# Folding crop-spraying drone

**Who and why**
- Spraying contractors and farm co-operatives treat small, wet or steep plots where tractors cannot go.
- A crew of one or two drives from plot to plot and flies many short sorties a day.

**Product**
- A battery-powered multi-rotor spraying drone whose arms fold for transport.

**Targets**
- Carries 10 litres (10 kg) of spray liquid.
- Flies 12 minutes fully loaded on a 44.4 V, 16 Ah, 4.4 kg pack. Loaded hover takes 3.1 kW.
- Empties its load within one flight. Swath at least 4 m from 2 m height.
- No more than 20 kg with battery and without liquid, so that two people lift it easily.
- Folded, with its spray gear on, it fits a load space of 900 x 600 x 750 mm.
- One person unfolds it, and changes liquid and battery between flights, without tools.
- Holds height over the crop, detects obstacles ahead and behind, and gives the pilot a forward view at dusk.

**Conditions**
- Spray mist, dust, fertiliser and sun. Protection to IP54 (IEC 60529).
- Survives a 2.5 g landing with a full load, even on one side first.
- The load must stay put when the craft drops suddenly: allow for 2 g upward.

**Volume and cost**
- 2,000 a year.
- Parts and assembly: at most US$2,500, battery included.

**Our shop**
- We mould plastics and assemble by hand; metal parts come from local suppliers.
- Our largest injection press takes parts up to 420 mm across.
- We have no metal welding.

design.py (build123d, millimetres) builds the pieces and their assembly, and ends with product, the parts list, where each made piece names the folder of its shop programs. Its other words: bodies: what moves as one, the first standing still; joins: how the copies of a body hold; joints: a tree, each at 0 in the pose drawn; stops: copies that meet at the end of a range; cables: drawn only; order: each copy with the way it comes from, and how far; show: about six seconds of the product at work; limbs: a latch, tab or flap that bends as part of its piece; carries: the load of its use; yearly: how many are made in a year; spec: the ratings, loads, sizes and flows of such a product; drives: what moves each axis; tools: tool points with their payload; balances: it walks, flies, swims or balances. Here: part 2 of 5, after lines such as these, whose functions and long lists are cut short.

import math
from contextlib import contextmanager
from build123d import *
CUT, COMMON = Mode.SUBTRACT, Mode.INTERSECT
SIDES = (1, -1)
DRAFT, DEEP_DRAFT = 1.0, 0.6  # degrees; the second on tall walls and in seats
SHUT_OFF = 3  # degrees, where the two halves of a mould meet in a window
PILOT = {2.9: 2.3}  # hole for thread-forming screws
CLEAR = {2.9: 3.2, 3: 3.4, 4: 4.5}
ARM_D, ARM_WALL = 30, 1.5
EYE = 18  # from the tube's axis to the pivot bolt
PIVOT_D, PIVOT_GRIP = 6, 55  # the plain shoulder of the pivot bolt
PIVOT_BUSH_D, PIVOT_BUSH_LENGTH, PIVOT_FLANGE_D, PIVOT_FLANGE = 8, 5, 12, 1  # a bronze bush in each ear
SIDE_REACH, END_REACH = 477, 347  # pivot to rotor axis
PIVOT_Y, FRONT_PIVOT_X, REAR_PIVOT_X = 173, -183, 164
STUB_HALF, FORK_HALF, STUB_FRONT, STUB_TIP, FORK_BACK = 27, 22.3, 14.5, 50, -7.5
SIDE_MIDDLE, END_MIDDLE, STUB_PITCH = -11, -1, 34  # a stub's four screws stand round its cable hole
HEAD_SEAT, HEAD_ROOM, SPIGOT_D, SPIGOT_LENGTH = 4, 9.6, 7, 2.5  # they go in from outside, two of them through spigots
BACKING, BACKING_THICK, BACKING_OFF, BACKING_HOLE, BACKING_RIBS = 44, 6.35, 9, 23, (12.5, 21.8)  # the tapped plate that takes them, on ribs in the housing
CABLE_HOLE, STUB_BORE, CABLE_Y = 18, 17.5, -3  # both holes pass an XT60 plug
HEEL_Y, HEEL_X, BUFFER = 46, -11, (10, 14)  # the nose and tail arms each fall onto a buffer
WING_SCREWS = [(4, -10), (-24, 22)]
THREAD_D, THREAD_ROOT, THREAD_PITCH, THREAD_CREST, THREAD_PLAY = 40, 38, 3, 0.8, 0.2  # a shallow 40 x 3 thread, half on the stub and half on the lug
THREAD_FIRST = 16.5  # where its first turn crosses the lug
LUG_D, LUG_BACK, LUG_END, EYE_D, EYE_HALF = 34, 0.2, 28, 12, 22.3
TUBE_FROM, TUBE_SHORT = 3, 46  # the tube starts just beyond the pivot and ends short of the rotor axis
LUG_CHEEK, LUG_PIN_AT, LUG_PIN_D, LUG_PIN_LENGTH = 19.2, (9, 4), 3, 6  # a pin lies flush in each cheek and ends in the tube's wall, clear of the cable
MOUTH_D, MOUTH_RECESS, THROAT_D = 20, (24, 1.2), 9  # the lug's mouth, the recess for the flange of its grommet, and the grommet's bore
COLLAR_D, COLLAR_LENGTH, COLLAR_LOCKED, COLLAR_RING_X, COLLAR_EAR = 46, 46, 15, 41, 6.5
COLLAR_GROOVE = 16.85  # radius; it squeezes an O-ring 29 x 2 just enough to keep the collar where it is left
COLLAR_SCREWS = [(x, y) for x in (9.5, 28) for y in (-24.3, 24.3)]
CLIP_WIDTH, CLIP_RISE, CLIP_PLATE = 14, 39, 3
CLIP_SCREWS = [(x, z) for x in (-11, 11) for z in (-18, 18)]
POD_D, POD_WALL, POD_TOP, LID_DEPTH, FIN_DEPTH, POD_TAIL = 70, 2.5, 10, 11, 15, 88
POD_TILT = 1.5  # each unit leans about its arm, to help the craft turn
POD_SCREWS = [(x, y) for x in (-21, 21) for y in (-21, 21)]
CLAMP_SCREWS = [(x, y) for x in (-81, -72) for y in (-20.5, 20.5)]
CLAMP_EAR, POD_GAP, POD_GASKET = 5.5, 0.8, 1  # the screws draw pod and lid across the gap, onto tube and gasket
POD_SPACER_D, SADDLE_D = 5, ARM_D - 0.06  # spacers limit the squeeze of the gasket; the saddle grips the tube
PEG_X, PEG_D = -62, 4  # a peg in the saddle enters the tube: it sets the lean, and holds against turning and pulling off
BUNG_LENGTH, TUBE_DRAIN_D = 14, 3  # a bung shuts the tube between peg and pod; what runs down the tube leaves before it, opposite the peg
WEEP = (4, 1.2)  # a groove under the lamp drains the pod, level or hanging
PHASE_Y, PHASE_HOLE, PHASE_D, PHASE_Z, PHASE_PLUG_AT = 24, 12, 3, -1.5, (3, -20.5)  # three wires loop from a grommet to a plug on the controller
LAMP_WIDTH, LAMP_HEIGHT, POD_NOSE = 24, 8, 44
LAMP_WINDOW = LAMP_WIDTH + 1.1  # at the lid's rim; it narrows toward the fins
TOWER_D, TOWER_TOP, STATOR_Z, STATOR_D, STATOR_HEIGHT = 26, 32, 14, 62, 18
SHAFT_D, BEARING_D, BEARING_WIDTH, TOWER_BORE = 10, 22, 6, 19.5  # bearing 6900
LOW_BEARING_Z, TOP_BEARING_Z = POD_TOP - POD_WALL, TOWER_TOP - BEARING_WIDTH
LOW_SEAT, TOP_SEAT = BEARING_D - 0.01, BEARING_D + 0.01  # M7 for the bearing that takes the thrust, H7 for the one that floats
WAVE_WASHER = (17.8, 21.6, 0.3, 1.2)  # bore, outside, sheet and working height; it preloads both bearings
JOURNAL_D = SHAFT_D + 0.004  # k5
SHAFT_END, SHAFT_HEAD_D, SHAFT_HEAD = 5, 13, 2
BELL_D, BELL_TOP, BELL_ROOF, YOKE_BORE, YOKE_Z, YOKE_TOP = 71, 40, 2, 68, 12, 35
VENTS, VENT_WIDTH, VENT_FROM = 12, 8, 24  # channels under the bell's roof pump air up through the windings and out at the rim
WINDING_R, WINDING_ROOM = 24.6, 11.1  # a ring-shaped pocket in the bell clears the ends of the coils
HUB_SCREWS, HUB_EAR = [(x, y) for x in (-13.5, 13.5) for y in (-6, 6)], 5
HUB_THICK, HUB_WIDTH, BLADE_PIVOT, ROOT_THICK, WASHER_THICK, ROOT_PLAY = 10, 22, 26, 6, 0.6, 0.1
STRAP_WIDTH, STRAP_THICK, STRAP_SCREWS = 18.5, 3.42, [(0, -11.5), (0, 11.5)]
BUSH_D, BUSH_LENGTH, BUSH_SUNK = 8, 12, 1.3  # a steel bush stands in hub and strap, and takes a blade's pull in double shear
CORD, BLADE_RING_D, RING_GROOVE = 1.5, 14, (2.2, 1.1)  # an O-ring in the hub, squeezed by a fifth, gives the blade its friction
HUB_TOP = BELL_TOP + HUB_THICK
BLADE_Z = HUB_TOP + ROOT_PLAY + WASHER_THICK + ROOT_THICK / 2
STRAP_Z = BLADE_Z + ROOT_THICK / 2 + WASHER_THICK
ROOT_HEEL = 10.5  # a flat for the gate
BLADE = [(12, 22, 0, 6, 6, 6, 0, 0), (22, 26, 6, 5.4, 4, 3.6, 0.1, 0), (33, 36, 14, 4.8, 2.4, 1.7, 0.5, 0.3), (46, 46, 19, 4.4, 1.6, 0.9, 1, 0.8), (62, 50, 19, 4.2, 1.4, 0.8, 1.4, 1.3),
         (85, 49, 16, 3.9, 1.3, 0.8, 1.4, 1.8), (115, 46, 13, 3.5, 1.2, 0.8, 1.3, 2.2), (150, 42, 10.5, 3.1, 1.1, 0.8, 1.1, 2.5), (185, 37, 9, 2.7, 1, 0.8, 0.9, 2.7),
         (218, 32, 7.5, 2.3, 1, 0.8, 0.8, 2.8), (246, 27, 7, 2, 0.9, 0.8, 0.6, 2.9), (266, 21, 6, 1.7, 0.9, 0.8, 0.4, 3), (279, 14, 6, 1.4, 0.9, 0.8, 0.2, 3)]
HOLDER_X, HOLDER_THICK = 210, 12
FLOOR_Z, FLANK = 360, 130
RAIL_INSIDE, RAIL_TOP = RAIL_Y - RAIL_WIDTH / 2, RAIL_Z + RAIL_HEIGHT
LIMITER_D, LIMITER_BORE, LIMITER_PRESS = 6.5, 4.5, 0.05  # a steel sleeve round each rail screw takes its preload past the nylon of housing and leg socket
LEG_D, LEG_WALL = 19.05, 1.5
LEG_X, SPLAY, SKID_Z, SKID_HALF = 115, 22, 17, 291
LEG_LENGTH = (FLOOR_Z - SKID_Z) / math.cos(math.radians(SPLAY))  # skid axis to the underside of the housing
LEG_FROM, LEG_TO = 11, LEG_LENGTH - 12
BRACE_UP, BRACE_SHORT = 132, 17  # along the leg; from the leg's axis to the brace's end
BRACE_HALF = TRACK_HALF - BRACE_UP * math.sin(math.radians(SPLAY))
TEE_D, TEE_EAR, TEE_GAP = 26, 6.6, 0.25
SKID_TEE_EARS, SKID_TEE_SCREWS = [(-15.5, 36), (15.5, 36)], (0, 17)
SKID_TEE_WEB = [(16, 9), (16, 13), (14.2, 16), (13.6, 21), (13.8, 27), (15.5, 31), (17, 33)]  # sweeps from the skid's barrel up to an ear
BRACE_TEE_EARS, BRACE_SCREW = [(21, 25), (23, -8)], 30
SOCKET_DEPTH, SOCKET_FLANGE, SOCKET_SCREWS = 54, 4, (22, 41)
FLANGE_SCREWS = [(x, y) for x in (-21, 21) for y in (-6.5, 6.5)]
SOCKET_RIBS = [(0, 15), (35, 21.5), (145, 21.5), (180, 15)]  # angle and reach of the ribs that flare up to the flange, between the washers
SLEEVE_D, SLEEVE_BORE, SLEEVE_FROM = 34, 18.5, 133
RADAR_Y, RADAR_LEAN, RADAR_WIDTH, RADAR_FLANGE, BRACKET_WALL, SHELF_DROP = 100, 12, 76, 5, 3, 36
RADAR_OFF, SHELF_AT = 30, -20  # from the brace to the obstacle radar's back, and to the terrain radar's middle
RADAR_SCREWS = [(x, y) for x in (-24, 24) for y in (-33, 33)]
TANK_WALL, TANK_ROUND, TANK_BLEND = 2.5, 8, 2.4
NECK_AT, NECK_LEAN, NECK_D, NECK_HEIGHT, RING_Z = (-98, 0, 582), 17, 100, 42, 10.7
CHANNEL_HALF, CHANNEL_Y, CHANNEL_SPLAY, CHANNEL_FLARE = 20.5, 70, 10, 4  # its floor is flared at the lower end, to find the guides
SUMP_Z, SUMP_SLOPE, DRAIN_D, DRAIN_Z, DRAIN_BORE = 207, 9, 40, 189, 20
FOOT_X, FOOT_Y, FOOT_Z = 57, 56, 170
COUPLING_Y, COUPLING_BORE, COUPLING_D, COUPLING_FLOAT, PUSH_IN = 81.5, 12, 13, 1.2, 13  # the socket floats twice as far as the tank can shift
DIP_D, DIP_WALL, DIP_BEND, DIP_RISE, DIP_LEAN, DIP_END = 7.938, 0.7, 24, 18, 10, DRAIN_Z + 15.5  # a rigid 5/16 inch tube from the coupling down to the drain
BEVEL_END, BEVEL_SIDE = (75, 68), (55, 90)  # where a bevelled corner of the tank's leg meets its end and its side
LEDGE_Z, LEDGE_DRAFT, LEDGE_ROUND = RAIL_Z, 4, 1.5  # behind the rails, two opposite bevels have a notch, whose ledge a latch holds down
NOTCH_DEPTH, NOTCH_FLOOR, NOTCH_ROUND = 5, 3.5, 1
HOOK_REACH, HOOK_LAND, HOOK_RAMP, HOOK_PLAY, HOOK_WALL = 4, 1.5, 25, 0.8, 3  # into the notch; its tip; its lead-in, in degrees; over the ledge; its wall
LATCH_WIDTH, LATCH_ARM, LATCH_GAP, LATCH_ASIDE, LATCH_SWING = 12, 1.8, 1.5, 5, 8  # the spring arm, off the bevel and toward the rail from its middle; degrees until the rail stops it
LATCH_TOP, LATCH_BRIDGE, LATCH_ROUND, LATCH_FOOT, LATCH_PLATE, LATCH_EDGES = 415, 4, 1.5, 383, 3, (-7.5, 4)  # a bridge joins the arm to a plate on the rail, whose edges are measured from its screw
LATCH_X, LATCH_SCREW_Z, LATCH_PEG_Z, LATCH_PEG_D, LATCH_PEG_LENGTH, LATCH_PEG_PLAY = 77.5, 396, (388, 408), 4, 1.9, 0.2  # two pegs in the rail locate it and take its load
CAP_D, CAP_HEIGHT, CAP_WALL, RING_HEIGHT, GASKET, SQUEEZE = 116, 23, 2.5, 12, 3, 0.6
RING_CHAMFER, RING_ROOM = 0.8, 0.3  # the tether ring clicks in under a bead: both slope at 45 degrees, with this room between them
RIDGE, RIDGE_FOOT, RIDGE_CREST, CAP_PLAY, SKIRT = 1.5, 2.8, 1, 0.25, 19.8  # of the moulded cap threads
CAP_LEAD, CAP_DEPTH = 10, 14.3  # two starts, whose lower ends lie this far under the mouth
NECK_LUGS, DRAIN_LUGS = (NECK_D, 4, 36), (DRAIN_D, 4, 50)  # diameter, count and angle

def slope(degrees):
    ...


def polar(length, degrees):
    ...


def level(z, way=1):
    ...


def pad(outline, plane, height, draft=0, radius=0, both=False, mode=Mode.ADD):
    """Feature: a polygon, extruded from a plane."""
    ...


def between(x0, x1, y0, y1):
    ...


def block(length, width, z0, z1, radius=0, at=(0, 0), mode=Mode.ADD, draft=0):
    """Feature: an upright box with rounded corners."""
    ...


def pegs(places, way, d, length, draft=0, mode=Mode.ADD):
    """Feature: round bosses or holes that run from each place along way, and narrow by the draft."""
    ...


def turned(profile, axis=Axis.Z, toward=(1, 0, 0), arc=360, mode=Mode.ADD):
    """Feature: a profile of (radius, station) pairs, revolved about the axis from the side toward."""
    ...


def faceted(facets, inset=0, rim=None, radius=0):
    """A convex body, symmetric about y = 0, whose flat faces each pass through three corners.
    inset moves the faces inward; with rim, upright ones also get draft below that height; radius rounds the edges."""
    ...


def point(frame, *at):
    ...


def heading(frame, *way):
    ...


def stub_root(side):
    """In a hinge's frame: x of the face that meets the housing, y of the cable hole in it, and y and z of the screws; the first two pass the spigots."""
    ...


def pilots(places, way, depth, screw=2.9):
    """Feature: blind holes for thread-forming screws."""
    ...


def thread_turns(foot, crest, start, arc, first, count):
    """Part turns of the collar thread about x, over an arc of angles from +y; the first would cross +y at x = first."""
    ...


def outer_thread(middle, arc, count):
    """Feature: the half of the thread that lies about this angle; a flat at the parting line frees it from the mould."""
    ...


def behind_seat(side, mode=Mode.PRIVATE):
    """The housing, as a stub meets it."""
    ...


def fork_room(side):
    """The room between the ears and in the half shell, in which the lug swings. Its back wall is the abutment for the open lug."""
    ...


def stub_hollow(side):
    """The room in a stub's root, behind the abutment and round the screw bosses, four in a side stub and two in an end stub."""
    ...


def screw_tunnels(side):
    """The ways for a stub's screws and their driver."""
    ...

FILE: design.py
def stub(side):
    """A hollow fork with half of the collar thread."""
    root, _, screws = stub_root(side)
    seat, nose = root + HEAD_SEAT, [(STUB_FRONT, 19), (STUB_FRONT - 3.5, 25), (3, 28)]
    with BuildPart() as part:
        if side:
            pad([(-70, -41), (4, -41), (STUB_FRONT, -22), *nose, (-70, 39.3)], Plane.XY, STUB_HALF, DRAFT, both=True)
        else:  # a flange with a heel, and a barrel that the upper screws pass
            pad([(-30, -23.5), (seat, -23.5), (seat, -12), (STUB_FRONT, -12), (STUB_FRONT, 27), (STUB_FRONT - 3, 30), (HEEL_X, 30), (HEEL_X, HEEL_Y), (-30, HEEL_Y)], Plane.XY, STUB_HALF, DRAFT, both=True)
            pad(between(-23, -11, -22, 22), Plane.YZ.offset(root), HEAD_SEAT)  # square under their heads
            for way in SIDES:
                pad(between(seat, STUB_FRONT - 3, -9.2, -3.2), level(way * STUB_HALF), -way * 12, 2, 1, mode=CUT)
            turned([(0, seat), (LUG_D / 2 + 3, seat), (LUG_D / 2 + 3, STUB_FRONT - 0.5), (0, STUB_FRONT - 0.5)], Axis.X, (0, 0, 1), 180)
        behind_seat(side, CUT)
        turned([(0, 11), (THREAD_ROOT / 2, 11), (THREAD_ROOT / 2, STUB_TIP - 1.5), (THREAD_ROOT / 2 - 1.5, STUB_TIP), (0, STUB_TIP)], Axis.X, (0, 0, 1), 180)
        outer_thread(180, 184, 10)
        add([fork_room(side), stub_hollow(side), screw_tunnels(side)], mode=CUT)
        pegs([(-5, CABLE_Y, 0)], (1, 0, 0), STUB_BORE + 0.2, 6, DRAFT, CUT)
        pegs([(root, y, z) for y, z in screws[:2]], (-1, 0, 0), SPIGOT_D, SPIGOT_LENGTH, 3)
        pegs([(seat, y, z) for y, z in screws], (-1, 0, 0), CLEAR[4] - 0.1, HEAD_SEAT + 5, -0.5, CUT)
        pegs([(0, EYE, -STUB_HALF)], (0, 0, 1), PIVOT_BUSH_D - 0.05, 2 * STUB_HALF, mode=CUT)
        for way in SIDES:
            pegs([(0, EYE, way * (PIVOT_GRIP / 2 - PIVOT_FLANGE))], (0, 0, way), PIVOT_FLANGE_D + 0.4, 1, -5, CUT)
            if side:
                pilots([(x, y, way * STUB_HALF) for x, y in WING_SCREWS], (0, 0, -way), 10.2)
                with BuildSketch(level(way * STUB_HALF)):  # an oval dish between screw and bolt
                    with Locations((2.2, 2.5)):
                        Ellipse(8, 4.5, rotation=98)
                extrude(amount=-way, mode=CUT)
        if not side:  # a star of ribs round the bolt on each ear, and a sunk panel
            with BuildSketch(level(STUB_HALF - 1.5)):
                with Locations((0, EYE)):
                    Rectangle(20, 20)
                    Circle(7.6, mode=CUT)
                    for angle in (0, 45, 90, 135):
                        Rectangle(40, 1.6, rotation=angle, mode=CUT)
                Polygon(*between(seat + 2.5, STUB_FRONT - 3, -4.5, 5.5), align=None)
            pockets = extrude(amount=1.5, mode=CUT)
            mirror(pockets, Plane.XY, mode=CUT)
    return part.part


def make_side_stub():
    return stub(True)


def make_end_stub():
    return stub(False)


def make_backing_plate(tapped=True):
    with BuildPart() as plate:
        with BuildSketch():
            RectangleRounded(BACKING, BACKING, 3)
            Circle(BACKING_HOLE / 2, mode=CUT)
            if tapped:
                with GridLocations(STUB_PITCH, STUB_PITCH, 2, 2):
                    Circle(2, mode=CUT)
        extrude(amount=BACKING_THICK)
    return plate.part


def make_arm_lug(drilled=True):
    """Two cheeks tie the eye to the barrel, and each holds a pin; the cable enters through a grommet that lies sunk in the back."""
    recess, floor = MOUTH_RECESS[0] / 2, LUG_BACK + MOUTH_RECESS[1]
    mouth = [(recess + 0.2, LUG_BACK), (recess, floor), (MOUTH_D / 2 + 0.3, floor), (MOUTH_D / 2, floor + 0.3), (MOUTH_D / 2, TUBE_FROM)]
    with BuildPart() as lug:
        turned([(0, LUG_BACK), (LUG_D / 2, LUG_BACK), (LUG_D / 2, LUG_END - 0.4), (ARM_D / 2, LUG_END), (0, LUG_END)], Axis.X, (0, 1, 0))
        turned([(16, 13.6), (THREAD_ROOT / 2, 14), (THREAD_ROOT / 2, LUG_END - 0.6), (16, LUG_END - 0.3)], Axis.X, (0, 0, -1), 180)
        outer_thread(0, 174, 4)
        for way in SIDES:
            pegs([(0, EYE, 0)], (0, 0, way), EYE_D, EYE_HALF, DRAFT)
        pad([(LUG_BACK, 0), (13.2, 0), (13.2, 8), (4.8, EYE + 3.4), (LUG_BACK, EYE)], Plane.XY, LUG_CHEEK, DRAFT, both=True)
        turned([(0, LUG_BACK), *mouth, (ARM_D / 2 + 0.03, TUBE_FROM), (ARM_D / 2 + 0.3, LUG_END), (0, LUG_END)], Axis.X, (0, 1, 0), mode=CUT)
        for way in SIDES:
            pegs([(0, EYE, way * EYE_HALF)], (0, 0, -way), PIVOT_D - 0.4, EYE_HALF, DRAFT, CUT)
        if drilled:
            pegs([(0, EYE, -EYE_HALF)], (0, 0, 1), PIVOT_D + 0.02, 2 * EYE_HALF, mode=CUT)
            pegs([(*LUG_PIN_AT, -LUG_D)], (0, 0, 1), LUG_PIN_D - 0.02, 2 * LUG_D, mode=CUT)
    return lug.part


def arm_tube(reach, peg_angle):
    """Drilled for the lug's pins, and for the peg that sets its motor's lean; the hole opposite the peg drains it."""
    with BuildPart() as tube:
        with BuildSketch(Plane.YZ.offset(TUBE_FROM)):
            Circle(ARM_D / 2)
            Circle(ARM_D / 2 - ARM_WALL, mode=CUT)
        extrude(amount=reach - TUBE_SHORT - TUBE_FROM)
        pegs([(*LUG_PIN_AT, -ARM_D)], (0, 0, 1), LUG_PIN_D, 2 * ARM_D, mode=CUT)
        for way in SIDES:
            pegs([(reach + PEG_X, 0, 0)], heading(Rot(peg_angle, 0, 0), 0, 0, way), PEG_D, ARM_D, mode=CUT)
    return tube.part


def make_long_tube(hand):
    return arm_tube(SIDE_REACH, hand * POD_TILT)


def make_short_tube(hand):
    return arm_tube(END_REACH, 90 + hand * POD_TILT)


def collar_half(top):
    """Half of the lock collar; two are screwed together round the tube. Its cone closes the stub's half shell on the tube."""
    r, bore, root = COLLAR_D / 2, ARM_D / 2 + 0.2, THREAD_D / 2 + THREAD_PLAY
    groove = [(bore, COLLAR_RING_X - 1.4), (COLLAR_GROOVE, COLLAR_RING_X - 1.2), (COLLAR_GROOVE, COLLAR_RING_X + 1.2), (bore, COLLAR_RING_X + 1.4)]
    seat, tip = STUB_TIP - COLLAR_LOCKED, THREAD_ROOT / 2 - 1.5
    with BuildPart() as half:
        turned([(0, 0), (root + 0.6, 0), (r, 0.5), (r, 33.5), (20, 39), (19, COLLAR_LENGTH - 0.6), (bore + 0.6, COLLAR_LENGTH), (0, COLLAR_LENGTH)], Axis.X, (0, 1, 0), 180)
        pad(between(5.5, 32, -28.2, 28.2), Plane.XY, COLLAR_EAR, DRAFT, 2)
        for angle in range(45, 136, 9):  # grip ribs
            turned([(0, 3), (0.9, 4), (0.9, 31), (0, 32)], Axis((0, *polar(r - 0.35, angle)), (1, 0, 0)), (0, 1, 0))
        turned([(0, 0), (root + 0.6, 0), (root, 0.6), (root, seat + tip - root), (tip, seat), (bore, seat + 1.5), *groove, (bore, COLLAR_LENGTH - 0.6), (bore + 0.6, COLLAR_LENGTH), (0, COLLAR_LENGTH)],
               Axis.X, (0, 1, 0), mode=CUT)
        pegs([(x, y, 0) for x, y in COLLAR_SCREWS], (0, 0, 1), CLEAR[2.9] if top else PILOT[2.9], COLLAR_EAR, mode=CUT)
        pegs([(x, y, COLLAR_EAR) for x, y in COLLAR_SCREWS], (0, 0, 1), 5.8, 10, -DRAFT, CUT)
        for side in SIDES:  # the ears are cored between the screws
            pad(between(13, 24.5, side * 23, side * 26), Plane.XY, COLLAR_EAR - 2.4, 2, 1, mode=CUT)
        add(thread_turns(root, THREAD_ROOT / 2 + THREAD_PLAY, 5, 170, THREAD_FIRST - COLLAR_LOCKED + THREAD_PITCH * (0.5 if top else 1), 9))
        pad(between(-1, 31.8, -root - 0.1, root + 0.1), Plane.XY, 3.6, 2, mode=CUT)  # the thread is relieved at the parting line
    return half.part


def make_collar_top():
    return collar_half(True)


def make_collar_bottom():
    return collar_half(False)


CLIP_REACH, CLIP_JAW, CLIP_LIP, JAW_SWING = PIVOT_Y + EYE - FLANK, 4, 1.5, 5


def make_arm_clip():
    """Two springy jaws, each with a lip and a lead-in, on a strut; about 30 N pull the tube out."""
    r, half, tube = ARM_D / 2 + 0.1, CLIP_WIDTH / 2, Axis((0, CLIP_REACH, CLIP_RISE), (1, 0, 0))
    lean, throat = half * slope(DRAFT), ARM_D / 2 - CLIP_LIP
    lip = [(0, throat), (7.5, throat), (13, r + 2.4), (13, 25), (30, 25)]
    with BuildPart() as clip:
        pad([(2, -9), (CLIP_REACH - 16, CLIP_RISE - 7.5), (CLIP_REACH - 16, CLIP_RISE + 6), (2, 23)], Plane.YZ, half, DRAFT, both=True)
        turned([(0, -half), (r + CLIP_JAW - lean, -half), (r + CLIP_JAW, 0), (r + CLIP_JAW - lean, half), (0, half)], tube, (0, 1, 0))
        pad(between(CLIP_REACH, CLIP_REACH + 14, CLIP_RISE - r - CLIP_JAW + 0.1, CLIP_RISE + r + CLIP_JAW - 0.1), Plane.YZ, half, DRAFT, both=True)
        turned([(0, -half), (r + lean, -half), (r, 0), (r + lean, half), (0, half)], tube, (0, 1, 0), mode=CUT)
        pad([(CLIP_REACH + y, CLIP_RISE + z) for y, z in [*lip, *[(y, -z) for y, z in lip[::-1]]]], Plane.YZ, half, -DRAFT, both=True, mode=CUT)
        with BuildPart(mode=CUT):  # a pocket in each side of the strut
            for side in SIDES:
                pad([(CLIP_PLATE, -4.2), (CLIP_REACH - 16, CLIP_RISE - 3.6), (CLIP_REACH - 16, CLIP_RISE + 2.8), (CLIP_PLATE, 20.2)], Plane.YZ.offset(side * half), -side * 5.4, 2)
            turned([(0, -half), (r + CLIP_JAW - 0.4, -half), (r + CLIP_JAW, 0), (r + CLIP_JAW - 0.4, half), (0, half)], tube, (0, 1, 0), mode=CUT)
        pad(between(-1, CLIP_PLATE + 0.08, -24, 24), Plane.YZ, 17, DEEP_DRAFT, both=True)
        split(bisect_by=Plane.XZ, keep=Keep.BOTTOM)
        pegs([(x, 0, z) for x, z in CLIP_SCREWS], (0, 1, 0), CLEAR[3], CLIP_PLATE + 1, mode=CUT)
    return clip.part


def holder_sketch():
    """Foam that is pushed sideways over a tube and a pair of folded blades."""
    with BuildSketch() as sketch:
        Polygon(*between(-42, 36, -22, BLADE_Z + 14.5), align=None)
        fillet(sketch.vertices(), 6)
        Circle(ARM_D / 2 - 0.3, mode=CUT)
        Polygon((0, -13), (26, -13), (37, -16), (37, 16), (26, 13), (0, 13), align=None, mode=CUT)
        low, high = BLADE_Z - 1.5, BLADE_Z + 6.5  # the slot's end and its lip wedge on the blades, which widen toward the hub
        Polygon((-32, low), (37, low), (37, high), (35, high - 3), (32, high - 3), (32, high), (-32, high), align=None, mode=CUT)
    return sketch.sketch


def make_blade_holder():
    with BuildPart() as holder:
        extrude(holder_sketch(), HOLDER_THICK)
    return holder.part


# ---------------------------------------------------------------- Propulsion units

def pod_half(depth, nose):
    """Feature: one half of the pod on z = 0: the drum for the controller, the lamp's nose and the ribbed saddle for the tube."""
    pegs([(0, 0, 0)], (0, 0, 1), POD_D, depth, 2)
    pad([(25, -20), (POD_NOSE, -16), (POD_NOSE, 16), (25, 20)], Plane.XY, nose, 3)
    pad([(-22, -26), (-22, 26), (-52, 18.5), (-52, -18.5)], Plane.XY, depth - 0.5, 3)
    ribs = [p for x in range(-66, -44, 5) for p in ((17.5, x), (19, x + 0.5), (19, x + 2), (17.5, x + 2.5))]
    turned([(0, -POD_TAIL), (15.5, -POD_TAIL), (18.5, 0.4 - POD_TAIL), (18.5, 2 - POD_TAIL), (17.5, 2.5 - POD_TAIL), *ribs, (17.5, -40), (9, -38), (0, -38)], Axis.X, (0, 1, 0), 180)
    pad(between(2.8 - POD_TAIL, -67.5, -24.5, 24.5), Plane.XY, CLAMP_EAR, 2, 2)
    pegs([(0, 0, 0)], (0, 0, 1), POD_D - 2 * POD_WALL, depth - POD_WALL, 3, CUT)
    pad([(-20, -23), (-20, 23), (-44, 13), (-44, -13)], Plane.XY, depth - POD_WALL - 0.5, 3, mode=CUT)
    pad([(25, -17), (POD_NOSE - POD_WALL, -14), (POD_NOSE - POD_WALL, 14), (25, 17)], Plane.XY, nose - POD_WALL, 3, mode=CUT)
    turned([(0, -POD_TAIL), (15.5, -POD_TAIL), (SADDLE_D / 2, 0.5 - POD_TAIL), (SADDLE_D / 2, -TUBE_SHORT), (13, 0.2 - TUBE_SHORT), (13, -42.5), (0, -41)], Axis.X, (0, 1, 0), mode=CUT)


def make_motor_pod(machined=True):
    stock = 0 if machined else 0.5
    with BuildPart() as pod:
        pod_half(POD_TOP, 6)
        pegs([(x, y, 0) for x, y in POD_SCREWS], (0, 0, 1), 7, POD_TOP - 1, -2)
        pegs([(0, 0, POD_TOP - 1)], (0, 0, 1), TOWER_D + 4.4, STATOR_Z - POD_TOP + 1 + stock, 2)
        pegs([(0, 0, TOWER_TOP)], (0, 0, -1), TOWER_D + stock, TOWER_TOP - STATOR_Z, -2 * stock)
        middle = (LOW_BEARING_Z + TOWER_TOP) / 2
        for way, seat, d in ((1, TOP_BEARING_Z - WAVE_WASHER[3], TOP_SEAT), (-1, LOW_BEARING_Z + BEARING_WIDTH, LOW_SEAT)):
            pegs([(0, 0, middle)], (0, 0, way), TOWER_BORE, 14, -DRAFT, CUT)
            pegs([(0, 0, seat + way * stock)], (0, 0, way), d - 2 * stock, BEARING_WIDTH + 2, -3 * stock, CUT)
        pegs([(0, PHASE_Y, POD_TOP)], (0, 0, -1), PHASE_HOLE + 0.1, POD_WALL, 2, CUT)
        r, tip = PEG_D / 2, ARM_D / 2 - ARM_WALL - 1
        turned([(0, tip), (r - 0.6, tip), (r - 0.07, tip + 0.8), (r, ARM_D / 2 + 1), (0, ARM_D / 2 + 1)], Axis((PEG_X, 0, 0), (0, 0, 1)))
        pegs([(x, y, CLAMP_EAR) for x, y in CLAMP_SCREWS], (0, 0, -1), CLEAR[3] + 0.2, CLAMP_EAR, DRAFT, CUT)
        if machined:
            pegs([(x, y, 0) for x, y in POD_SCREWS], (0, 0, 1), 3, POD_TOP, mode=CUT)
        split(bisect_by=level(POD_GAP / 2), keep=Keep.TOP)
    return pod.part

def make_pod_lid(drilled=True):
    """The controller's heat sink; it lies fins up here."""
    with BuildPart() as lid:
        pod_half(LID_DEPTH, LID_DEPTH - 0.3)
        with BuildPart():  # fins
            for x in range(-35, 31, 5):
                pad([(x - 1.1, LID_DEPTH - 1), (x + 1.1, LID_DEPTH - 1), (x + 0.7, FIN_DEPTH - 0.3), (x - 0.7, FIN_DEPTH - 0.3)], Plane.XZ, POD_D / 2, both=True)
            pegs([(0, 0, LID_DEPTH - 1)], (0, 0, 1), POD_D - 2, FIN_DEPTH, 4, COMMON)
        pegs([(x, y, 0) for x, y in POD_SCREWS], (0, 0, 1), 7, LID_DEPTH - 1, -2)
        pegs([(x, y, LID_DEPTH - 1) for x, y in POD_SCREWS], (0, 0, 1), 8, FIN_DEPTH - LID_DEPTH + 1, 3)
        pegs([(x, y, FIN_DEPTH) for x, y in POD_SCREWS], (0, 0, -1), CLEAR[3] + 0.4, FIN_DEPTH, 0.8, CUT)
        pad(between(POD_NOSE - 5, POD_NOSE + 2, -LAMP_WINDOW / 2, LAMP_WINDOW / 2), Plane.XY, LAMP_HEIGHT, SHUT_OFF, mode=CUT)
        pad(between(POD_NOSE - 14, POD_NOSE + 2, -WEEP[0] / 2, WEEP[0] / 2), level(LAMP_HEIGHT), WEEP[1], 5, mode=CUT)
        if drilled:
            pegs([(x, y, 0) for x, y in CLAMP_SCREWS], (0, 0, 1), 3, CLAMP_EAR, mode=CUT)
            pegs([(PEG_X, 0, 0)], (0, 0, 1), TUBE_DRAIN_D, ARM_D, mode=CUT)
        split(bisect_by=level(POD_GAP / 2), keep=Keep.TOP)
    return lid.part


def pod_gasket_sketch():
    """One strip round the rim, from one side of the tube to the other."""
    with BuildSketch() as sketch:
        for wall, nose, tail, mode in ((0, [(25, 20), (POD_NOSE, 16)], [(-52, 18.5), (-22, 26)], Mode.ADD), (POD_WALL, [(25, 17), (POD_NOSE - POD_WALL, 14)], [(-60, ARM_D / 2 - 0.1), (-44, ARM_D / 2 - 0.1), (-20, 23)], CUT)):
            Circle(POD_D / 2 - wall, mode=mode)
            for half in (nose, tail):
                Polygon(*[(x, -y) for x, y in half], *half[::-1], align=None, mode=mode)
        with Locations(*POD_SCREWS):
            Circle(4.2)
            Circle(POD_SPACER_D / 2, mode=CUT)
    return sketch.sketch


def make_pod_gasket():
    with BuildPart() as gasket:
        extrude(pod_gasket_sketch(), POD_GASKET)
    return gasket.part


def bell_profile():
    """The boss that sits on the top bearing, the plate, the spigot for the magnet ring and the rim."""
    r, spigot, under = BELL_D / 2, YOKE_BORE / 2, TOWER_TOP + 0.8
    return [(SHAFT_D / 2, TOWER_TOP), (6.75, TOWER_TOP), (6.75, under), (spigot - 0.3, under), (spigot, under + 0.3), (spigot, YOKE_TOP), (r, YOKE_TOP),
            (r, BELL_TOP - 1), (r - 1, BELL_TOP), (SHAFT_D / 2 + 0.4, BELL_TOP), (SHAFT_D / 2, BELL_TOP - 0.4)]


def make_motor_bell():
    with BuildPart() as bell:
        turned(bell_profile())
        turned(between(WINDING_R - WINDING_ROOM / 2, WINDING_R + WINDING_ROOM / 2, TOWER_TOP, YOKE_TOP), mode=CUT)
        with BuildSketch(level(BELL_TOP - BELL_ROOF)):
            with PolarLocations(VENT_FROM + 10, VENTS):
                SlotCenterToCenter(20, VENT_WIDTH)
        extrude(amount=TOWER_TOP - BELL_TOP, mode=CUT)
        pegs([(x, y, TOWER_TOP) for x, y in HUB_SCREWS], (0, 0, 1), 3, BELL_TOP - TOWER_TOP, mode=CUT)
    return bell.part


CIRCLIP_GROOVE, CIRCLIP_SLOT, SHAFT_PRESS = 9.6, 1.1, 0.03  # DIN 471


def make_motor_shaft():
    r, tight, top = JOURNAL_D / 2, (SHAFT_D + SHAFT_PRESS) / 2, BELL_TOP + SHAFT_HEAD
    groove = [(r, LOW_BEARING_Z - CIRCLIP_SLOT), (CIRCLIP_GROOVE / 2, LOW_BEARING_Z - CIRCLIP_SLOT), (CIRCLIP_GROOVE / 2, LOW_BEARING_Z), (r, LOW_BEARING_Z)]
    with BuildPart() as shaft:
        turned([(0, SHAFT_END), (r - 0.4, SHAFT_END), (r, SHAFT_END + 0.4), *groove, (r, TOWER_TOP), (tight, TOWER_TOP + 0.5), (tight, BELL_TOP),
                (SHAFT_HEAD_D / 2, BELL_TOP), (SHAFT_HEAD_D / 2, top - 0.4), (SHAFT_HEAD_D / 2 - 0.4, top), (0, top)])
    return shaft.part


def make_propeller_hub(drilled=True):
    """Its bore centres it on the head of the shaft; its screws stand clear of the strap, so the propeller comes off whole."""
    pivots, groove = [(0, side * BLADE_PIVOT) for side in SIDES], (BLADE_RING_D + CORD) / 2
    with BuildPart() as hub:
        with BuildSketch():
            SlotCenterToCenter(2 * BLADE_PIVOT, HUB_WIDTH - 1.4, rotation=90)
        extrude(amount=HUB_THICK, taper=DRAFT)
        block(36, 21, 0, HUB_EAR, 4.5, draft=2)
        for side in SIDES:  # posts that carry the strap and stop the blades
            pad(between(-9.2, 9.2, side * 8.3, side * 14.7), level(HUB_THICK), STRAP_Z - HUB_TOP, 1.5)
        pegs([(0, 0, 0)], (0, 0, 1), SHAFT_HEAD_D + 0.1, HUB_THICK, -DRAFT, CUT)
        pegs([(x, y, HUB_EAR) for x, y in HUB_SCREWS], (0, 0, -1), CLEAR[3] + 0.2, HUB_EAR, DRAFT, CUT)
        for at in [(side * 5.5, math.copysign(12.5, y)) for side in SIDES for _, y in STRAP_SCREWS]:  # cored under the posts
            block(4.4, 7, 0, HUB_THICK - 2, 1.5, at, CUT, 2)
        for at in pivots:
            pegs([(*at, HUB_THICK - BUSH_SUNK)], (0, 0, 1), BUSH_D + 0.05, BUSH_SUNK, -2, CUT)
            width, depth = RING_GROOVE
            turned([(groove - width / 2, HUB_THICK), (groove - width / 2 + 0.1, HUB_THICK - depth), (groove + width / 2 - 0.1, HUB_THICK - depth), (groove + width / 2, HUB_THICK)], Axis((*at, 0), (0, 0, 1)), mode=CUT)
            turned([(5, 0), (5.3, HUB_THICK - 4), (7.3, HUB_THICK - 4), (7.6, 0)], Axis((*at, 0), (0, 0, 1)), mode=CUT)  # cored round the boss
        if drilled:
            pegs([(*at, 0) for at in pivots], (0, 0, 1), 5, HUB_THICK, mode=CUT)
            pegs([(*at, 0) for at in STRAP_SCREWS], (0, 0, 1), 3, STRAP_Z - BELL_TOP, mode=CUT)
    return hub.part


def make_hub_strap():
    with BuildPart() as strap:
        with BuildSketch():
            SlotCenterToCenter(2 * BLADE_PIVOT, STRAP_WIDTH, rotation=90)
            with Locations(*[(0, side * BLADE_PIVOT) for side in SIDES]):
                Circle(BUSH_D / 2 + 0.03, mode=CUT)
            with Locations(*STRAP_SCREWS):
                Circle(CLEAR[3] / 2 + 0.05, mode=CUT)
        extrude(amount=STRAP_THICK)
    return strap.part


def blade_section(row, hand):
    """Back, trailing edge, hollow face and round nose at one station."""
    x, chord, pitch, thick, nose, tail, camber, rise = row
    up, bulge = Vector(0, 0, 1), nose * min(1, camber * 2)
    y, z = polar(chord / 2, pitch)
    lead, trail = Vector(x, hand * (y - 0.7 * bulge), rise + z - (thick - nose) / 2), Vector(x, -hand * y, rise - z - (thick - nose) / 2)
    crown = thick - (nose + tail) / 2
    back = [lead + up * nose / 2, lead * 0.85 + trail * 0.15 + up * (nose / 2 + 1.4 * crown + camber), lead * 0.4 + trail * 0.6 + up * (tail / 2 + 1.1 * crown + 1.6 * camber), trail + up * tail / 2]
    face = [trail - up * tail / 2, lead * 0.35 + trail * 0.65 + up * (1.6 * camber - tail / 2), lead * 0.8 + trail * 0.2 + up * (camber - nose / 2), lead - up * nose / 2]
    round_nose = [face[3], face[3] + (face[3] - face[2]).normalized() * bulge + up * (nose - bulge) / 3, back[0] + (back[0] - back[1]).normalized() * bulge - up * (nose - bulge) / 3, back[0]]
    return [Edge.make_bezier(*back), Edge.make_line(back[3], face[0]), Edge.make_bezier(*face), Edge.make_bezier(*round_nose)]


def blade(hand):
    """Along +x from its bolt; hand 1 turns anticlockwise seen from above."""
    with BuildPart() as part:
        with BuildSketch():
            Circle(HUB_WIDTH / 2)
            Rectangle(BLADE[0][0], HUB_WIDTH, align=(Align.MIN, Align.CENTER))
            Circle(BUSH_D / 2 + 0.08, mode=CUT)
            split(bisect_by=Plane.YZ.offset(-ROOT_HEEL), keep=Keep.TOP)
        extrude(amount=ROOT_THICK / 2, both=True)
        add(Solid.make_loft([Wire(blade_section(row, hand)) for row in BLADE]))
    return part.part


def make_blade_ccw():
    return blade(1)


def make_blade_cw():
    return blade(-1)


# ---------------------------------------------------------------- Landing gear

def leg_tube(start, end, holes):
    """A length of 19.05 tube along z, with pilot holes (station, side) in one wall."""
    with BuildPart() as tube:
        with BuildSketch(level(start)):
            Circle(LEG_D / 2)
            Circle(LEG_D / 2 - LEG_WALL, mode=CUT)
        extrude(amount=end - start)
        for z, side in holes:
            pegs([(0, 0, z)], side, PILOT[2.9], LEG_D, mode=CUT)
    return tube.part


LEG = (LEG_FROM, LEG_TO, [(z, (0, 1, 0)) for z in (SKID_TEE_SCREWS[1], BRACE_UP, *[LEG_LENGTH - z for z in SOCKET_SCREWS])])
SKID = (-SKID_HALF, SKID_HALF, [(side * LEG_X, (0, 1, 0)) for side in SIDES])
BRACE = (BRACE_SHORT - BRACE_HALF, BRACE_HALF - BRACE_SHORT, [(RADAR_Y, (0, 1, 0)), *[(side * (BRACE_HALF - BRACE_SCREW), (side, 0, 0)) for side in SIDES]])


def make_leg():
    return leg_tube(*LEG)


def make_skid():
    return leg_tube(*SKID)


def make_brace():
    return leg_tube(*BRACE)


def make_skid_sleeve():
    with BuildPart() as sleeve:
        with BuildSketch():
            Circle(SLEEVE_D / 2)
            Circle(SLEEVE_BORE / 2, mode=CUT)
        extrude(amount=SKID_HALF - SLEEVE_FROM)
    return sleeve.part


SOCKET_TOP = Rot(-SPLAY, 0, 0)  # the face that meets the housing, in the socket's frame: z up the leg, y outward


def socket_holes():
    """(where, along, diameter, depth)"""
    return ([(point(SOCKET_TOP, x, y, 0), heading(SOCKET_TOP, 0, 0, -1), LIMITER_D + 0.3, SOCKET_FLANGE + 1) for x, y in FLANGE_SCREWS]
            + [(Vector(0, TEE_D / 2 + 1, -z), Vector(0, -1, 0), CLEAR[2.9], 6) for z in SOCKET_SCREWS])


def make_leg_socket(drilled=True):
    with BuildPart() as socket:
        pad(between(-28, 28, -14, 14), level(12), -30, DRAFT, 4)
        split(bisect_by=Plane(SOCKET_TOP).offset(-SOCKET_FLANGE), keep=Keep.TOP)
        pegs([(0, 0, 8)], (0, 0, -1), TEE_D + 0.8, SOCKET_DEPTH + 8, DEEP_DRAFT)
        pad(between(-3.6, 3.6, 10, TEE_D / 2 + 0.7), level(0), -SOCKET_DEPTH + 4, DEEP_DRAFT)  # flat for the screw heads
        for angle, flare in SOCKET_RIBS:
            start = -SOCKET_FLANGE / 2 - polar(flare, angle)[1] * slope(SPLAY)
            add(Rot(0, 0, angle) * Solid.make_loft([Wire.make_polygon([(x, y, z) for x, y in between(11, reach, -t, t)]) for z, reach, t in ((start, flare, 1.4), (-26, 12, 1))], ruled=True))
        for z, half in ((-1, 12), *[(z, 10) for z in SOCKET_SCREWS]):  # a cross rib under the flange and under each screw
            pad(between(-half, half, -z - 11.5, -z - 5.5), Plane.XZ.offset(-4), 3 - TEE_D / 2 - 0.4 * (z > 0), 3, 2.4)
        split(bisect_by=Plane(SOCKET_TOP), keep=Keep.BOTTOM)
        pegs([(0, 0, LEG_TO - LEG_LENGTH)], (0, 0, -1), LEG_D + 0.25, SOCKET_DEPTH, -0.5, CUT)
        pegs([(0, 0, 10)], (0, 0, -1), LEG_D - 2, LEG_LENGTH - LEG_TO + 7, DRAFT, CUT)
        pad(between(-9.5, 9.5, 0, 11), level(2), -10, DRAFT, 2, mode=CUT)
        for at, way, d, depth in socket_holes() if drilled else []:
            pegs([at - way], way, d, depth + 1, mode=CUT)
    return socket.part


def half_barrel(way, start, end, d=TEE_D):
    """Feature: half of a tee's barrel, along a line in the plane z = 0."""
    r = LEG_D / 2 + 0.5
    turned([(0, start), (r, start), (d / 2, start + 0.4), (d / 2, end - 0.4), (r, end), (0, end)], Axis((0, 0, 0), (*way, 0)), (-way[1], way[0], 0), 180)


def tube_seat(way, start, end):
    """Feature: the seat for a tube that passes through, or in a branch ends on a shoulder at start."""
    r = LEG_D / 2
    mouth = [(0, start), (r + 0.5, start), (r, start + 0.5)] if start < 0 else [(0, 0), (r - 1.4, 0), (r - 1.4, start - 0.1), (r, start)]
    turned([*mouth, (r, end - 0.5), (r + 0.5, end), (0, end)], Axis((0, 0, 0), (*way, 0)), (0, 0, -1), mode=CUT)


def tee_ears(ears, toward, outer):
    """Feature: the ears by which two halves of a tee are drawn together."""
    with BuildSketch() as plan:
        for ear, root in zip(ears, toward):
            with Locations(((ear[0] + root[0]) / 2, (ear[1] + root[1]) / 2)):
                SlotCenterToCenter(math.dist(ear, root), 8.4, rotation=math.degrees(math.atan2(ear[1] - root[1], ear[0] - root[0])))
    for face in plan.faces():
        extrude(face, TEE_EAR, dir=(0, 0, 1), taper=2)
    pegs([(*ear, 0) for ear in ears], (0, 0, 1), CLEAR[2.9] if outer else PILOT[2.9], TEE_EAR, mode=CUT)


def face_screws(places):
    """Feature: spot-faced holes for the screws that pin a tube."""
    pegs([(*at, 0) for at in places], (0, 0, 1), CLEAR[2.9], TEE_D, mode=CUT)
    pegs([(*at, TEE_D / 2 - 0.6) for at in places], (0, 0, 1), 6.2, 2, mode=CUT)


def skid_tee(outer):
    """x along the skid, y up the leg."""
    with BuildPart() as tee:
        half_barrel((1, 0), -16.5, 16.5)
        half_barrel((0, 1), 1, 43, TEE_D - 0.6)
        pad([*SKID_TEE_WEB, *[(-x, y) for x, y in SKID_TEE_WEB[::-1]]], Plane.XY, 3, 2)
        tee_ears(SKID_TEE_EARS, [(math.copysign(9, x), y) for x, y in SKID_TEE_EARS], outer)
        tube_seat((1, 0), -16.5, 16.5)
        tube_seat((0, 1), LEG_FROM, 43)
        if outer:
            face_screws([(0, y) for y in SKID_TEE_SCREWS])
        split(bisect_by=level(TEE_GAP), keep=Keep.TOP)
    return tee.part


def make_skid_tee_outer():
    return skid_tee(True)


def make_skid_tee_inner():
    return skid_tee(False)


def brace_tee(outer):
    """y up the leg; the brace leaves toward x in the outer half, and the other way in the inner half."""
    hand = 1 if outer else -1
    branch = (hand * polar(1, SPLAY)[0], polar(1, SPLAY)[1])
    ears = [(hand * x, y) for x, y in BRACE_TEE_EARS]
    with BuildPart() as tee:
        half_barrel((0, 1), -20, 22)
        half_barrel(branch, 1, 42, TEE_D - 0.6)
        tee_ears(ears, [(hand * 13, 16), (hand * 13, -4)], outer)
        tube_seat((0, 1), -20, 22)
        tube_seat(branch, BRACE_SHORT, 42)
        if outer:
            face_screws([(branch[0] * BRACE_SCREW, branch[1] * BRACE_SCREW)])
        pegs([(0, 0, 0)], (-hand, 0, 0), CLEAR[2.9], TEE_D, mode=CUT)
        split(bisect_by=level(TEE_GAP), keep=Keep.TOP)
    return tee.part


def make_brace_tee_outer():
    return brace_tee(True)


def make_brace_tee_inner():
    return brace_tee(False)


# A bracket's x points away from the tank and its z runs along the brace.
BRACKET_RING = LEG_D / 2 + BRACKET_WALL
OBSTACLE_SEAT = Rot(0, 0, RADAR_LEAN) * Plane((RADAR_OFF, -7, 0), x_dir=(0, 1, 0), z_dir=(1, 0, 0)).location
TERRAIN_SEAT = Plane((SHELF_AT, -SHELF_DROP, 0), x_dir=(-1, 0, 0), z_dir=(0, -1, 0)).location


def bracket_sketch():
    """An extruded section: a ring for the brace, a leaning plate, a shelf and three webs."""
    top, shelf = point(OBSTACLE_SEAT, 34, 0, -BRACKET_WALL / 2), BRACKET_WALL / 2 - SHELF_DROP
    foot = top.X + (top.Y - shelf) * slope(RADAR_LEAN)
    with BuildSketch() as sketch:
        Circle(BRACKET_RING)
        for a, b in (((top.X, top.Y), (foot, shelf)), ((foot, shelf), (-52, shelf)), ((0, 0), polar(RADAR_OFF - BRACKET_WALL / 2, RADAR_LEAN)), ((0, 0), (-32, shelf)), ((0, 0), (16, shelf))):
            with Locations(((a[0] + b[0]) / 2, (a[1] + b[1]) / 2)):
                Rectangle(math.dist(a, b) + 0.5, BRACKET_WALL, rotation=math.degrees(math.atan2(b[1] - a[1], b[0] - a[0])))
        Circle(LEG_D / 2 + 0.15, mode=CUT)
    return sketch.sketch


def bracket_holes():
    """The screw that pins it to the brace, then the M3 holes for the radars: (where, along, diameter, depth)."""
    return ([(Vector(0, BRACKET_RING, 0), Vector(0, -1, 0), CLEAR[2.9], BRACKET_WALL + 1)]
            + [(point(seat, x, y, 0), heading(seat, 0, 0, -1), 3, BRACKET_WALL) for seat in (OBSTACLE_SEAT, TERRAIN_SEAT) for x, y in RADAR_SCREWS])


def make_radar_bracket():
    with BuildPart() as bracket:
        extrude(bracket_sketch(), RADAR_WIDTH / 2, both=True)
        for at, way, d, depth in bracket_holes():
            pegs([at - way], way, d, depth + 1.2, mode=CUT)
    return bracket.part


# ---------------------------------------------------------------- Tank and spray bars

NECK, DRAIN = Pos(NECK_AT) * Rot(0, -NECK_LEAN, 0), Pos(0, 0, DRAIN_Z) * Rot(180, 0, 0)
MOUTH = NECK * Pos(0, 0, NECK_HEIGHT)
SHOULDER_SLOPE = 1.5
SHOULDER_Z = RAIL_TOP - (RAIL_INSIDE + 0.5) * slope(SHOULDER_SLOPE)
TANK_TOP = [
    [(0, 0, SHOULDER_Z), (50, 0, SHOULDER_Z), (0, RAIL_INSIDE + 0.5, RAIL_TOP)],  # shoulders, which sit on the rails
    [(-82, 0, 450), (-157, 0, 566), (-80, 80, 451)],  # front, over the canopy
    [(80, 0, 420), (80, 0, 560), (78, 80, 420)],  # back
    [(0, 114, 420), (50, 114, 420), (0, 114, 490)], [(0, 114, 486), (50, 114, 486), (0, 91, 575)],  # sides
    [(-80, 97, 450), (-152, 66, 563), (-66, 114, 456)],  # front corners
    [(78, 99, 420), (78, 99, 486), (66, 114, 486)], [(78, 99, 486), (66, 114, 486), (78, 76, 562)],  # back corners
    [(-156, 0, 566), (-40, 0, 602), (-155, 50, 563)], [(-36, 0, 601), (56, 0, 590), (-36, 50, 598)], [(56, 0, 590), (80, 0, 562), (55, 50, 588)],  # top
    [(-150, 58, 565), (-38, 44, 599), (-100, 97, 548)], [(-38, 44, 599), (56, 44, 588), (0, 96, 556)]]  # top corners
TANK_WAIST = [TANK_TOP[0], TANK_TOP[3], [(-82, 0, 420), (-82, 0, 448), (-80, 80, 448)], [(-80, 97, 420), (-80, 97, 450), (-66, 114, 450)],
              [(0, 0, 420), (0, 0, 448), (0, 80, 448)], [(0, 0, 470), (50, 0, 470), (0, 50, 470)]]
TANK_LEG = [
    [(0, 0, 445), (50, 0, 445), (0, 50, 445)], [(0, 0, SUMP_Z), (50, 0, SUMP_Z), (0, 100, SUMP_Z + 100 * slope(SUMP_SLOPE))],
    [(0, 90, 250), (50, 90, 250), (0, 90, 400)],
    *[[(end * 77, 0, 250), (end * 77, 0, 400), (end * 75, 70, 250)] for end in SIDES],
    *[[(end * x, y, z) for (x, y), z in ((BEVEL_END, 250), (BEVEL_END, 400), (BEVEL_SIDE, 250))] for end in SIDES]]
TANK_PANEL, PANEL_SLOPE = [(-113, 559), (-38, 590), (59, 568), (53, 494), (-54, 486)], 35
# The rear right latch: origin on the edge of its ledge, x along the bevel, y out from it. The front left one is half a turn further
LATCH = Plane((Vector(*BEVEL_END, LEDGE_Z) + Vector(*BEVEL_SIDE, LEDGE_Z)) / 2, x_dir=Vector(BEVEL_END) - Vector(BEVEL_SIDE), z_dir=(0, 0, 1)).location * Pos(-LATCH_ASIDE, 0, 0)
LATCHES = {side: Rot(0, 0, 90 - side * 90) * LATCH for side in SIDES}
LATCH_SEAT = Plane(LATCH.inverse() * Plane((LATCH_X, RAIL_INSIDE, 0), x_dir=(1, 0, 0), z_dir=(0, -1, 0)).location)  # the rail's inner face in a latch's frame; y is the height over the floor
LATCH_FACE = Plane(LATCH_SEAT.location * Pos(0, 0, LATCH_PLATE - 0.03) * Rot(0, DEEP_DRAFT, 0))  # the plate's drafted front
LATCH_ROOT = LATCH_TOP - LATCH_BRIDGE - LEDGE_Z


def ridge_profile(foot, crest):
    """A thread's section, sunk a little into the wall that carries it."""
    sunk, half = foot + math.copysign(0.5, foot - crest), RIDGE_FOOT / 2 + 0.5 * (RIDGE_FOOT - RIDGE_CREST) / 2 / RIDGE
    return [(sunk, -half), (crest, -RIDGE_CREST / 2), (crest, RIDGE_CREST / 2), (sunk, half)]


def neck_thread(d, turns):
    """Below a mouth at z = 0; flats at the parting line free it from the mould."""
    root = d / 2 - RIDGE
    with BuildPart(mode=Mode.PRIVATE) as start:
        with BuildSketch(Plane.XZ) as section:
            Polygon(*ridge_profile(root, d / 2), align=None)
        sweep(section.sketch, Edge.make_helix(CAP_LEAD, CAP_LEAD * turns, root), is_frenet=True)
    with BuildPart(mode=Mode.PRIVATE) as thread:
        add([Pos(0, 0, -CAP_DEPTH) * Rot(0, 0, angle) * start.part for angle in (0, 180)])
        Box(2 * root - 0.1, 2 * d, 2 * d, mode=COMMON)
    return thread.part


def lugs_and_windows(d, count, arc):
    """A cap's lugs, drawn up under the thread, and the windows through which the mould forms them from above."""
    bore, lugs, windows = d / 2 + CAP_PLAY, [], []
    profile, lead_angle = ridge_profile(bore, bore - RIDGE + 0.06), math.degrees(math.atan(CAP_LEAD / math.pi / (d - RIDGE)))
    for angle in range(180 // count, 360, 360 // count):
        z = SQUEEZE - GASKET - CAP_DEPTH + CAP_LEAD * (angle % 180) / 360 - (RIDGE_FOOT + RIDGE_CREST) / 2 + 0.05
        middle, first = Plane(Pos(0, 0, z) * Rot(0, 0, angle) * Rot(lead_angle, 0, 0)), (*polar(1, angle - arc / 2), 0)
        with BuildPart(mode=Mode.PRIVATE) as lug:
            turned([*profile[:2], (bore - RIDGE, 0), *profile[2:]], Axis(middle.location), -middle.y_dir, 180)
            turned(between(0, d, -d, 0), toward=first, arc=arc, mode=COMMON)
        with BuildPart(mode=Mode.PRIVATE) as window:
            turned([(bore - RIDGE, -SKIRT), (bore + 0.1, -SKIRT), (bore + 0.35, CAP_WALL), (bore - RIDGE - (SKIRT + CAP_WALL) * slope(SHUT_OFF), CAP_WALL)])
            pad([(0, 0), polar(d, angle - arc / 2), polar(d, angle + arc / 2)], level(-SKIRT), SKIRT + CAP_WALL, -SHUT_OFF, mode=COMMON)
            split(bisect_by=middle, keep=Keep.TOP)
        lugs.append(lug.part)
        windows.append(window.part)
    return lugs, windows


def cap_lugs(sizes):
    """Feature: the lugs in a cap's skirt."""
    lugs, windows = lugs_and_windows(*sizes)
    add(windows, mode=CUT)
    add(lugs)


def channel_outline(floor, mouth, grow):
    """A length of the channel in the tank's side, between two values of y."""
    half = [(CHANNEL_HALF + grow + (y - CHANNEL_Y) * slope(CHANNEL_SPLAY), y) for y in (floor, mouth)]
    return [*half, *[(-x, y) for x, y in half[::-1]]]


def latch_notch(grow):
    """Across a bevel, in its latch's frame: a ledge below, and a ramp above. Grown, the wall round it."""
    rise, out = NOTCH_DEPTH * slope(LEDGE_DRAFT), 2 * NOTCH_DEPTH
    with BuildPart(mode=Mode.PRIVATE) as notch:
        with BuildSketch(Plane.YZ) as section:
            Polygon((-NOTCH_DEPTH, rise), (NOTCH_DEPTH, -rise), (NOTCH_DEPTH, NOTCH_FLOOR + out / slope(HOOK_RAMP)), (-NOTCH_DEPTH, NOTCH_FLOOR), align=None)
            fillet(section.vertices(), NOTCH_ROUND)
            if grow:
                offset(amount=grow)
        extrude(amount=40, both=True)
    return notch.part


def tank_body(inset=0):
    """The outside of the tank, or with its wall as inset the room in it."""
    with BuildPart() as panels:
        for side in SIDES:
            with BuildSketch(Plane.XZ.offset(side * 125)):
                Polygon(*TANK_PANEL, align=None)
                offset(amount=14 + inset / math.cos(math.radians(PANEL_SLOPE)), kind=Kind.INTERSECTION)
            extrude(amount=-side * 45, taper=PANEL_SLOPE)
        add(faceted(TANK_TOP[:5] + TANK_TOP[8:11], inset + 4), mode=CUT)
    with BuildPart() as leg:
        add(faceted(TANK_LEG, inset, radius=TANK_ROUND - inset))
        for side in SIDES:
            with BuildPart(mode=CUT):
                for z, flare in ((190, 2 * CHANNEL_FLARE), (250, 0), (450, 0)):
                    with BuildSketch(level(z)) as channel:
                        Polygon(*[(side * x, side * y) for x, y in channel_outline(CHANNEL_Y - inset - flare, 110, inset)], align=None)
                        fillet(channel.vertices(), 3 + inset)
                loft(ruled=True)
        add([place * latch_notch(inset) for place in LATCHES.values()], mode=CUT)
        if not inset:
            fillet(leg.edges(Select.NEW), LEDGE_ROUND)
    r, root, top = NECK_D / 2, NECK_D / 2 - RIDGE, RING_Z + RING_HEIGHT
    catch = top - RING_CHAMFER - (RING_BORE - NECK_D) / 2 + RING_ROOM
    beads = [(r, RING_Z - 1.2), (r + 0.8, RING_Z - 0.4), (r + 0.8, RING_Z - 0.1), (r, RING_Z), (r, catch), (r + 0.75, catch + 0.75), (r + 0.75, top + 0.8), (root, top + 3)]  # the tether ring snaps between them
    with BuildPart() as neck:
        turned([(0, -5), (r - inset, -5), *([(r - inset, top), (root - inset + 0.2, top + 1.5), (root - inset - 0.1, top + 2.4)] if inset else beads), (root - inset, NECK_HEIGHT + inset), (0, NECK_HEIGHT + inset)],
               Axis(NECK), (0, 1, 0))
    with BuildPart() as drain:
        pegs([(0, 0, DRAIN_Z + inset)], (0, 0, 1), DRAIN_D - 2 * (RIDGE + inset), SUMP_Z + 12 - DRAIN_Z)
        fillet(drain.edges().sort_by(Axis.Z)[0], 4 - inset)
    with BuildPart() as handle:
        with BuildLine(Plane.XZ) as path:
            FilletPolyline((-43, 588), (-24, 638), (66, 633), (66, 560), radius=17)
        with BuildSketch(Plane(path.line @ 0, x_dir=(0, 1, 0), z_dir=path.line % 0)):
            RectangleRounded(28 - 2 * inset, 20 - 2 * inset, 7 - inset)
        sweep()
    with BuildPart() as body:
        add(faceted(TANK_TOP, inset, radius=TANK_ROUND - inset) - panels.part)
        add(faceted(TANK_WAIST, inset, radius=TANK_ROUND - inset))
        for branch in (leg, drain, handle, neck):
            add(branch.part)
            fillet(body.edges(Select.NEW), TANK_BLEND + inset)
        if not inset:
            add([MOUTH * neck_thread(NECK_D, 1), DRAIN * neck_thread(DRAIN_D, 0.75)])
    return body.part


def make_tank():
    with BuildPart() as tank:
        add(tank_body())
        add(tank_body(TANK_WALL), mode=CUT)
        pegs([(0, 0, DRAIN_Z)], (0, 0, 1), DRAIN_BORE, TANK_WALL, mode=CUT)
        pegs([(0, COUPLING_Y, RAIL_TOP - 3)], (0, 0, 1), COUPLING_BORE, 8, mode=CUT)
    return tank.part


PLUG_FLANGE = 8.5  # radius
PLUG_Z, PLUG_STOP = SHOULDER_Z + (COUPLING_Y - PLUG_FLANGE) * slope(SHOULDER_SLOPE), 3  # the coupling plug's flange, and above it the floor of its socket
DIP_START = (0, COUPLING_Y, PLUG_Z + PLUG_STOP)
DIP_SLANT = (COUPLING_Y - 2 * DIP_BEND) / math.sin(math.radians(DIP_LEAN))
DIP_DROP = DIP_START[2] + DIP_RISE - polar(DIP_SLANT, DIP_LEAN)[0] - DIP_END


def make_dip_tube():
    """It rises from the coupling, hooks over the tank's channel, slants to the middle and ends upright over the drain."""
    with BuildPart() as tube:
        with BuildLine(Plane.YZ):
            rise = PolarLine(DIP_START[1:], DIP_RISE, 90)
            hook = JernArc(rise @ 1, rise % 1, DIP_BEND, 180 - DIP_LEAN)
            slant = PolarLine(hook @ 1, DIP_SLANT, 270 - DIP_LEAN)
            knee = JernArc(slant @ 1, slant % 1, DIP_BEND, DIP_LEAN)
            PolarLine(knee @ 1, DIP_DROP, 270)
        with BuildSketch(Plane(DIP_START)):
            Circle(DIP_D / 2)
            Circle(DIP_D / 2 - DIP_WALL, mode=CUT)
        sweep()
    return tube.part


def make_tank_foot():
    """Welded under the tank; its top follows the slope of the sump."""
    height = SUMP_Z + FOOT_Y * slope(SUMP_SLOPE) - FOOT_Z
    with BuildPart() as foot:
        pad(between(-14, 14, -9, 9), Plane.XY, height + 5, DRAFT, 3)
        split(bisect_by=Plane(Pos(0, 0, height) * Rot(SUMP_SLOPE, 0, 0)), keep=Keep.BOTTOM)
        pad(between(-11.5, 11.5, -6.5, 6.5), Plane.XY, height - 4, DRAFT, 1.5, mode=CUT)
    return foot.part


NECK_GASKET, DRAIN_GASKET, GASKET_STRETCH = (84, 97), (22, 36), 1.022  # bore and outside
STRAINER_TAB, STRAINER_HEIGHT = 8, 38


def make_filler_cap():
    """z = 0 is the face that presses the gasket. An inner skirt carries the lugs, an outer one the grip."""
    r, low, bore, spigot = CAP_D / 2, CAP_WALL - CAP_HEIGHT, NECK_D / 2 + CAP_PLAY, NECK_GASKET[0] / 2 * GASKET_STRETCH
    with BuildPart() as cap:
        turned([(0, 0), (spigot - 2, 0), (spigot - 1.8, -4), (spigot - 0.1, -4), (spigot, 0), (bore - 0.18, 0), (bore, -SKIRT), (bore + 2, -SKIRT), (bore + 2.3, 0),
                (r - 3.2, 0), (r - 2.9, low), (r - 0.8, low), (r - 1.2, CAP_WALL - 2), (r - 3.2, CAP_WALL), (13, CAP_WALL), (11, CAP_WALL + 3), (0, CAP_WALL + 3)])
        for angle in range(0, 360, 30):  # grips
            with BuildSketch(level(low)):
                with Locations(Rot(0, 0, angle) * Pos(r - 1.1, 0)):
                    SlotOverall(13, 2.8, rotation=90)
            extrude(amount=CAP_HEIGHT - 3, taper=DRAFT)
        cap_lugs(NECK_LUGS)
        block(2 * spigot - 2, 11, CAP_WALL, CAP_WALL + 2, 3, draft=15)  # a low ridge across the top, hollow underneath
        block(2 * spigot - 8, 6, 0, 2, 2, mode=CUT, draft=15)
        pegs([(0, 0, 0)], (0, 0, 1), 18, 3, 10, CUT)
        pegs([(0, 0, 0)], (0, 0, 1), 6, CAP_WALL + 3, mode=CUT)  # vent
    return cap.part


def make_cap_gasket():
    return ring(*NECK_GASKET, GASKET)


def make_drain_gasket():
    return ring(*DRAIN_GASKET, GASKET)


RING_BORE, TETHER_EYE = NECK_D + 0.4, (-NECK_D / 2 - 10, 0, RING_HEIGHT / 2)


def make_tether_ring():
    with BuildPart() as ring:
        turned([(RING_BORE / 2 + 0.11, 0), (NECK_D / 2 + 5, 0), (NECK_D / 2 + 5, RING_HEIGHT), (RING_BORE / 2 + RING_CHAMFER, RING_HEIGHT), (RING_BORE / 2, RING_HEIGHT - RING_CHAMFER)])
        with BuildSketch(Plane.XZ):
            with Locations((TETHER_EYE[0] + 1.5, TETHER_EYE[2])):
                SlotCenterToCenter(3, 11)
            with Locations(TETHER_EYE[::2]):
                Circle(2, mode=CUT)
        extrude(amount=2, both=True)
        for side in SIDES:
            with BuildSketch(Plane.XZ.offset(side * 58)):
                with Locations((0, RING_HEIGHT / 2)):
                    SlotOverall(27, 4.4)
            extrude(amount=-side * 14, taper=DRAFT, mode=CUT)
    return ring.part

def make_drain_cap():
    """z = 0 is the face that presses the gasket. A well in the middle takes the strainer's tab."""
    bore, spigot, top = DRAIN_D / 2 + CAP_PLAY, DRAIN_GASKET[0] / 2 * GASKET_STRETCH, STRAINER_TAB + 1
    with BuildPart() as cap:
        turned([(0, top - 2.2), (6.5, top - 2.2), (7, 0), (spigot - 1.6, 0), (spigot - 1.5, -1.5), (spigot, -1.5), (spigot, 0), (bore - 0.18, 0), (bore, -SKIRT), (bore + 2.7, -SKIRT),
                (bore + 2.3, top), (bore + 0.9, top), (bore + 0.6, CAP_WALL), (9.1, CAP_WALL), (8.6, top), (0, top)])
        pegs([(*polar(bore + 2.3, angle), -SKIRT) for angle in range(10, 360, 20)], (0, 0, 1), 2.6, SKIRT + 6, DRAFT)
        cap_lugs(DRAIN_LUGS)
    return cap.part
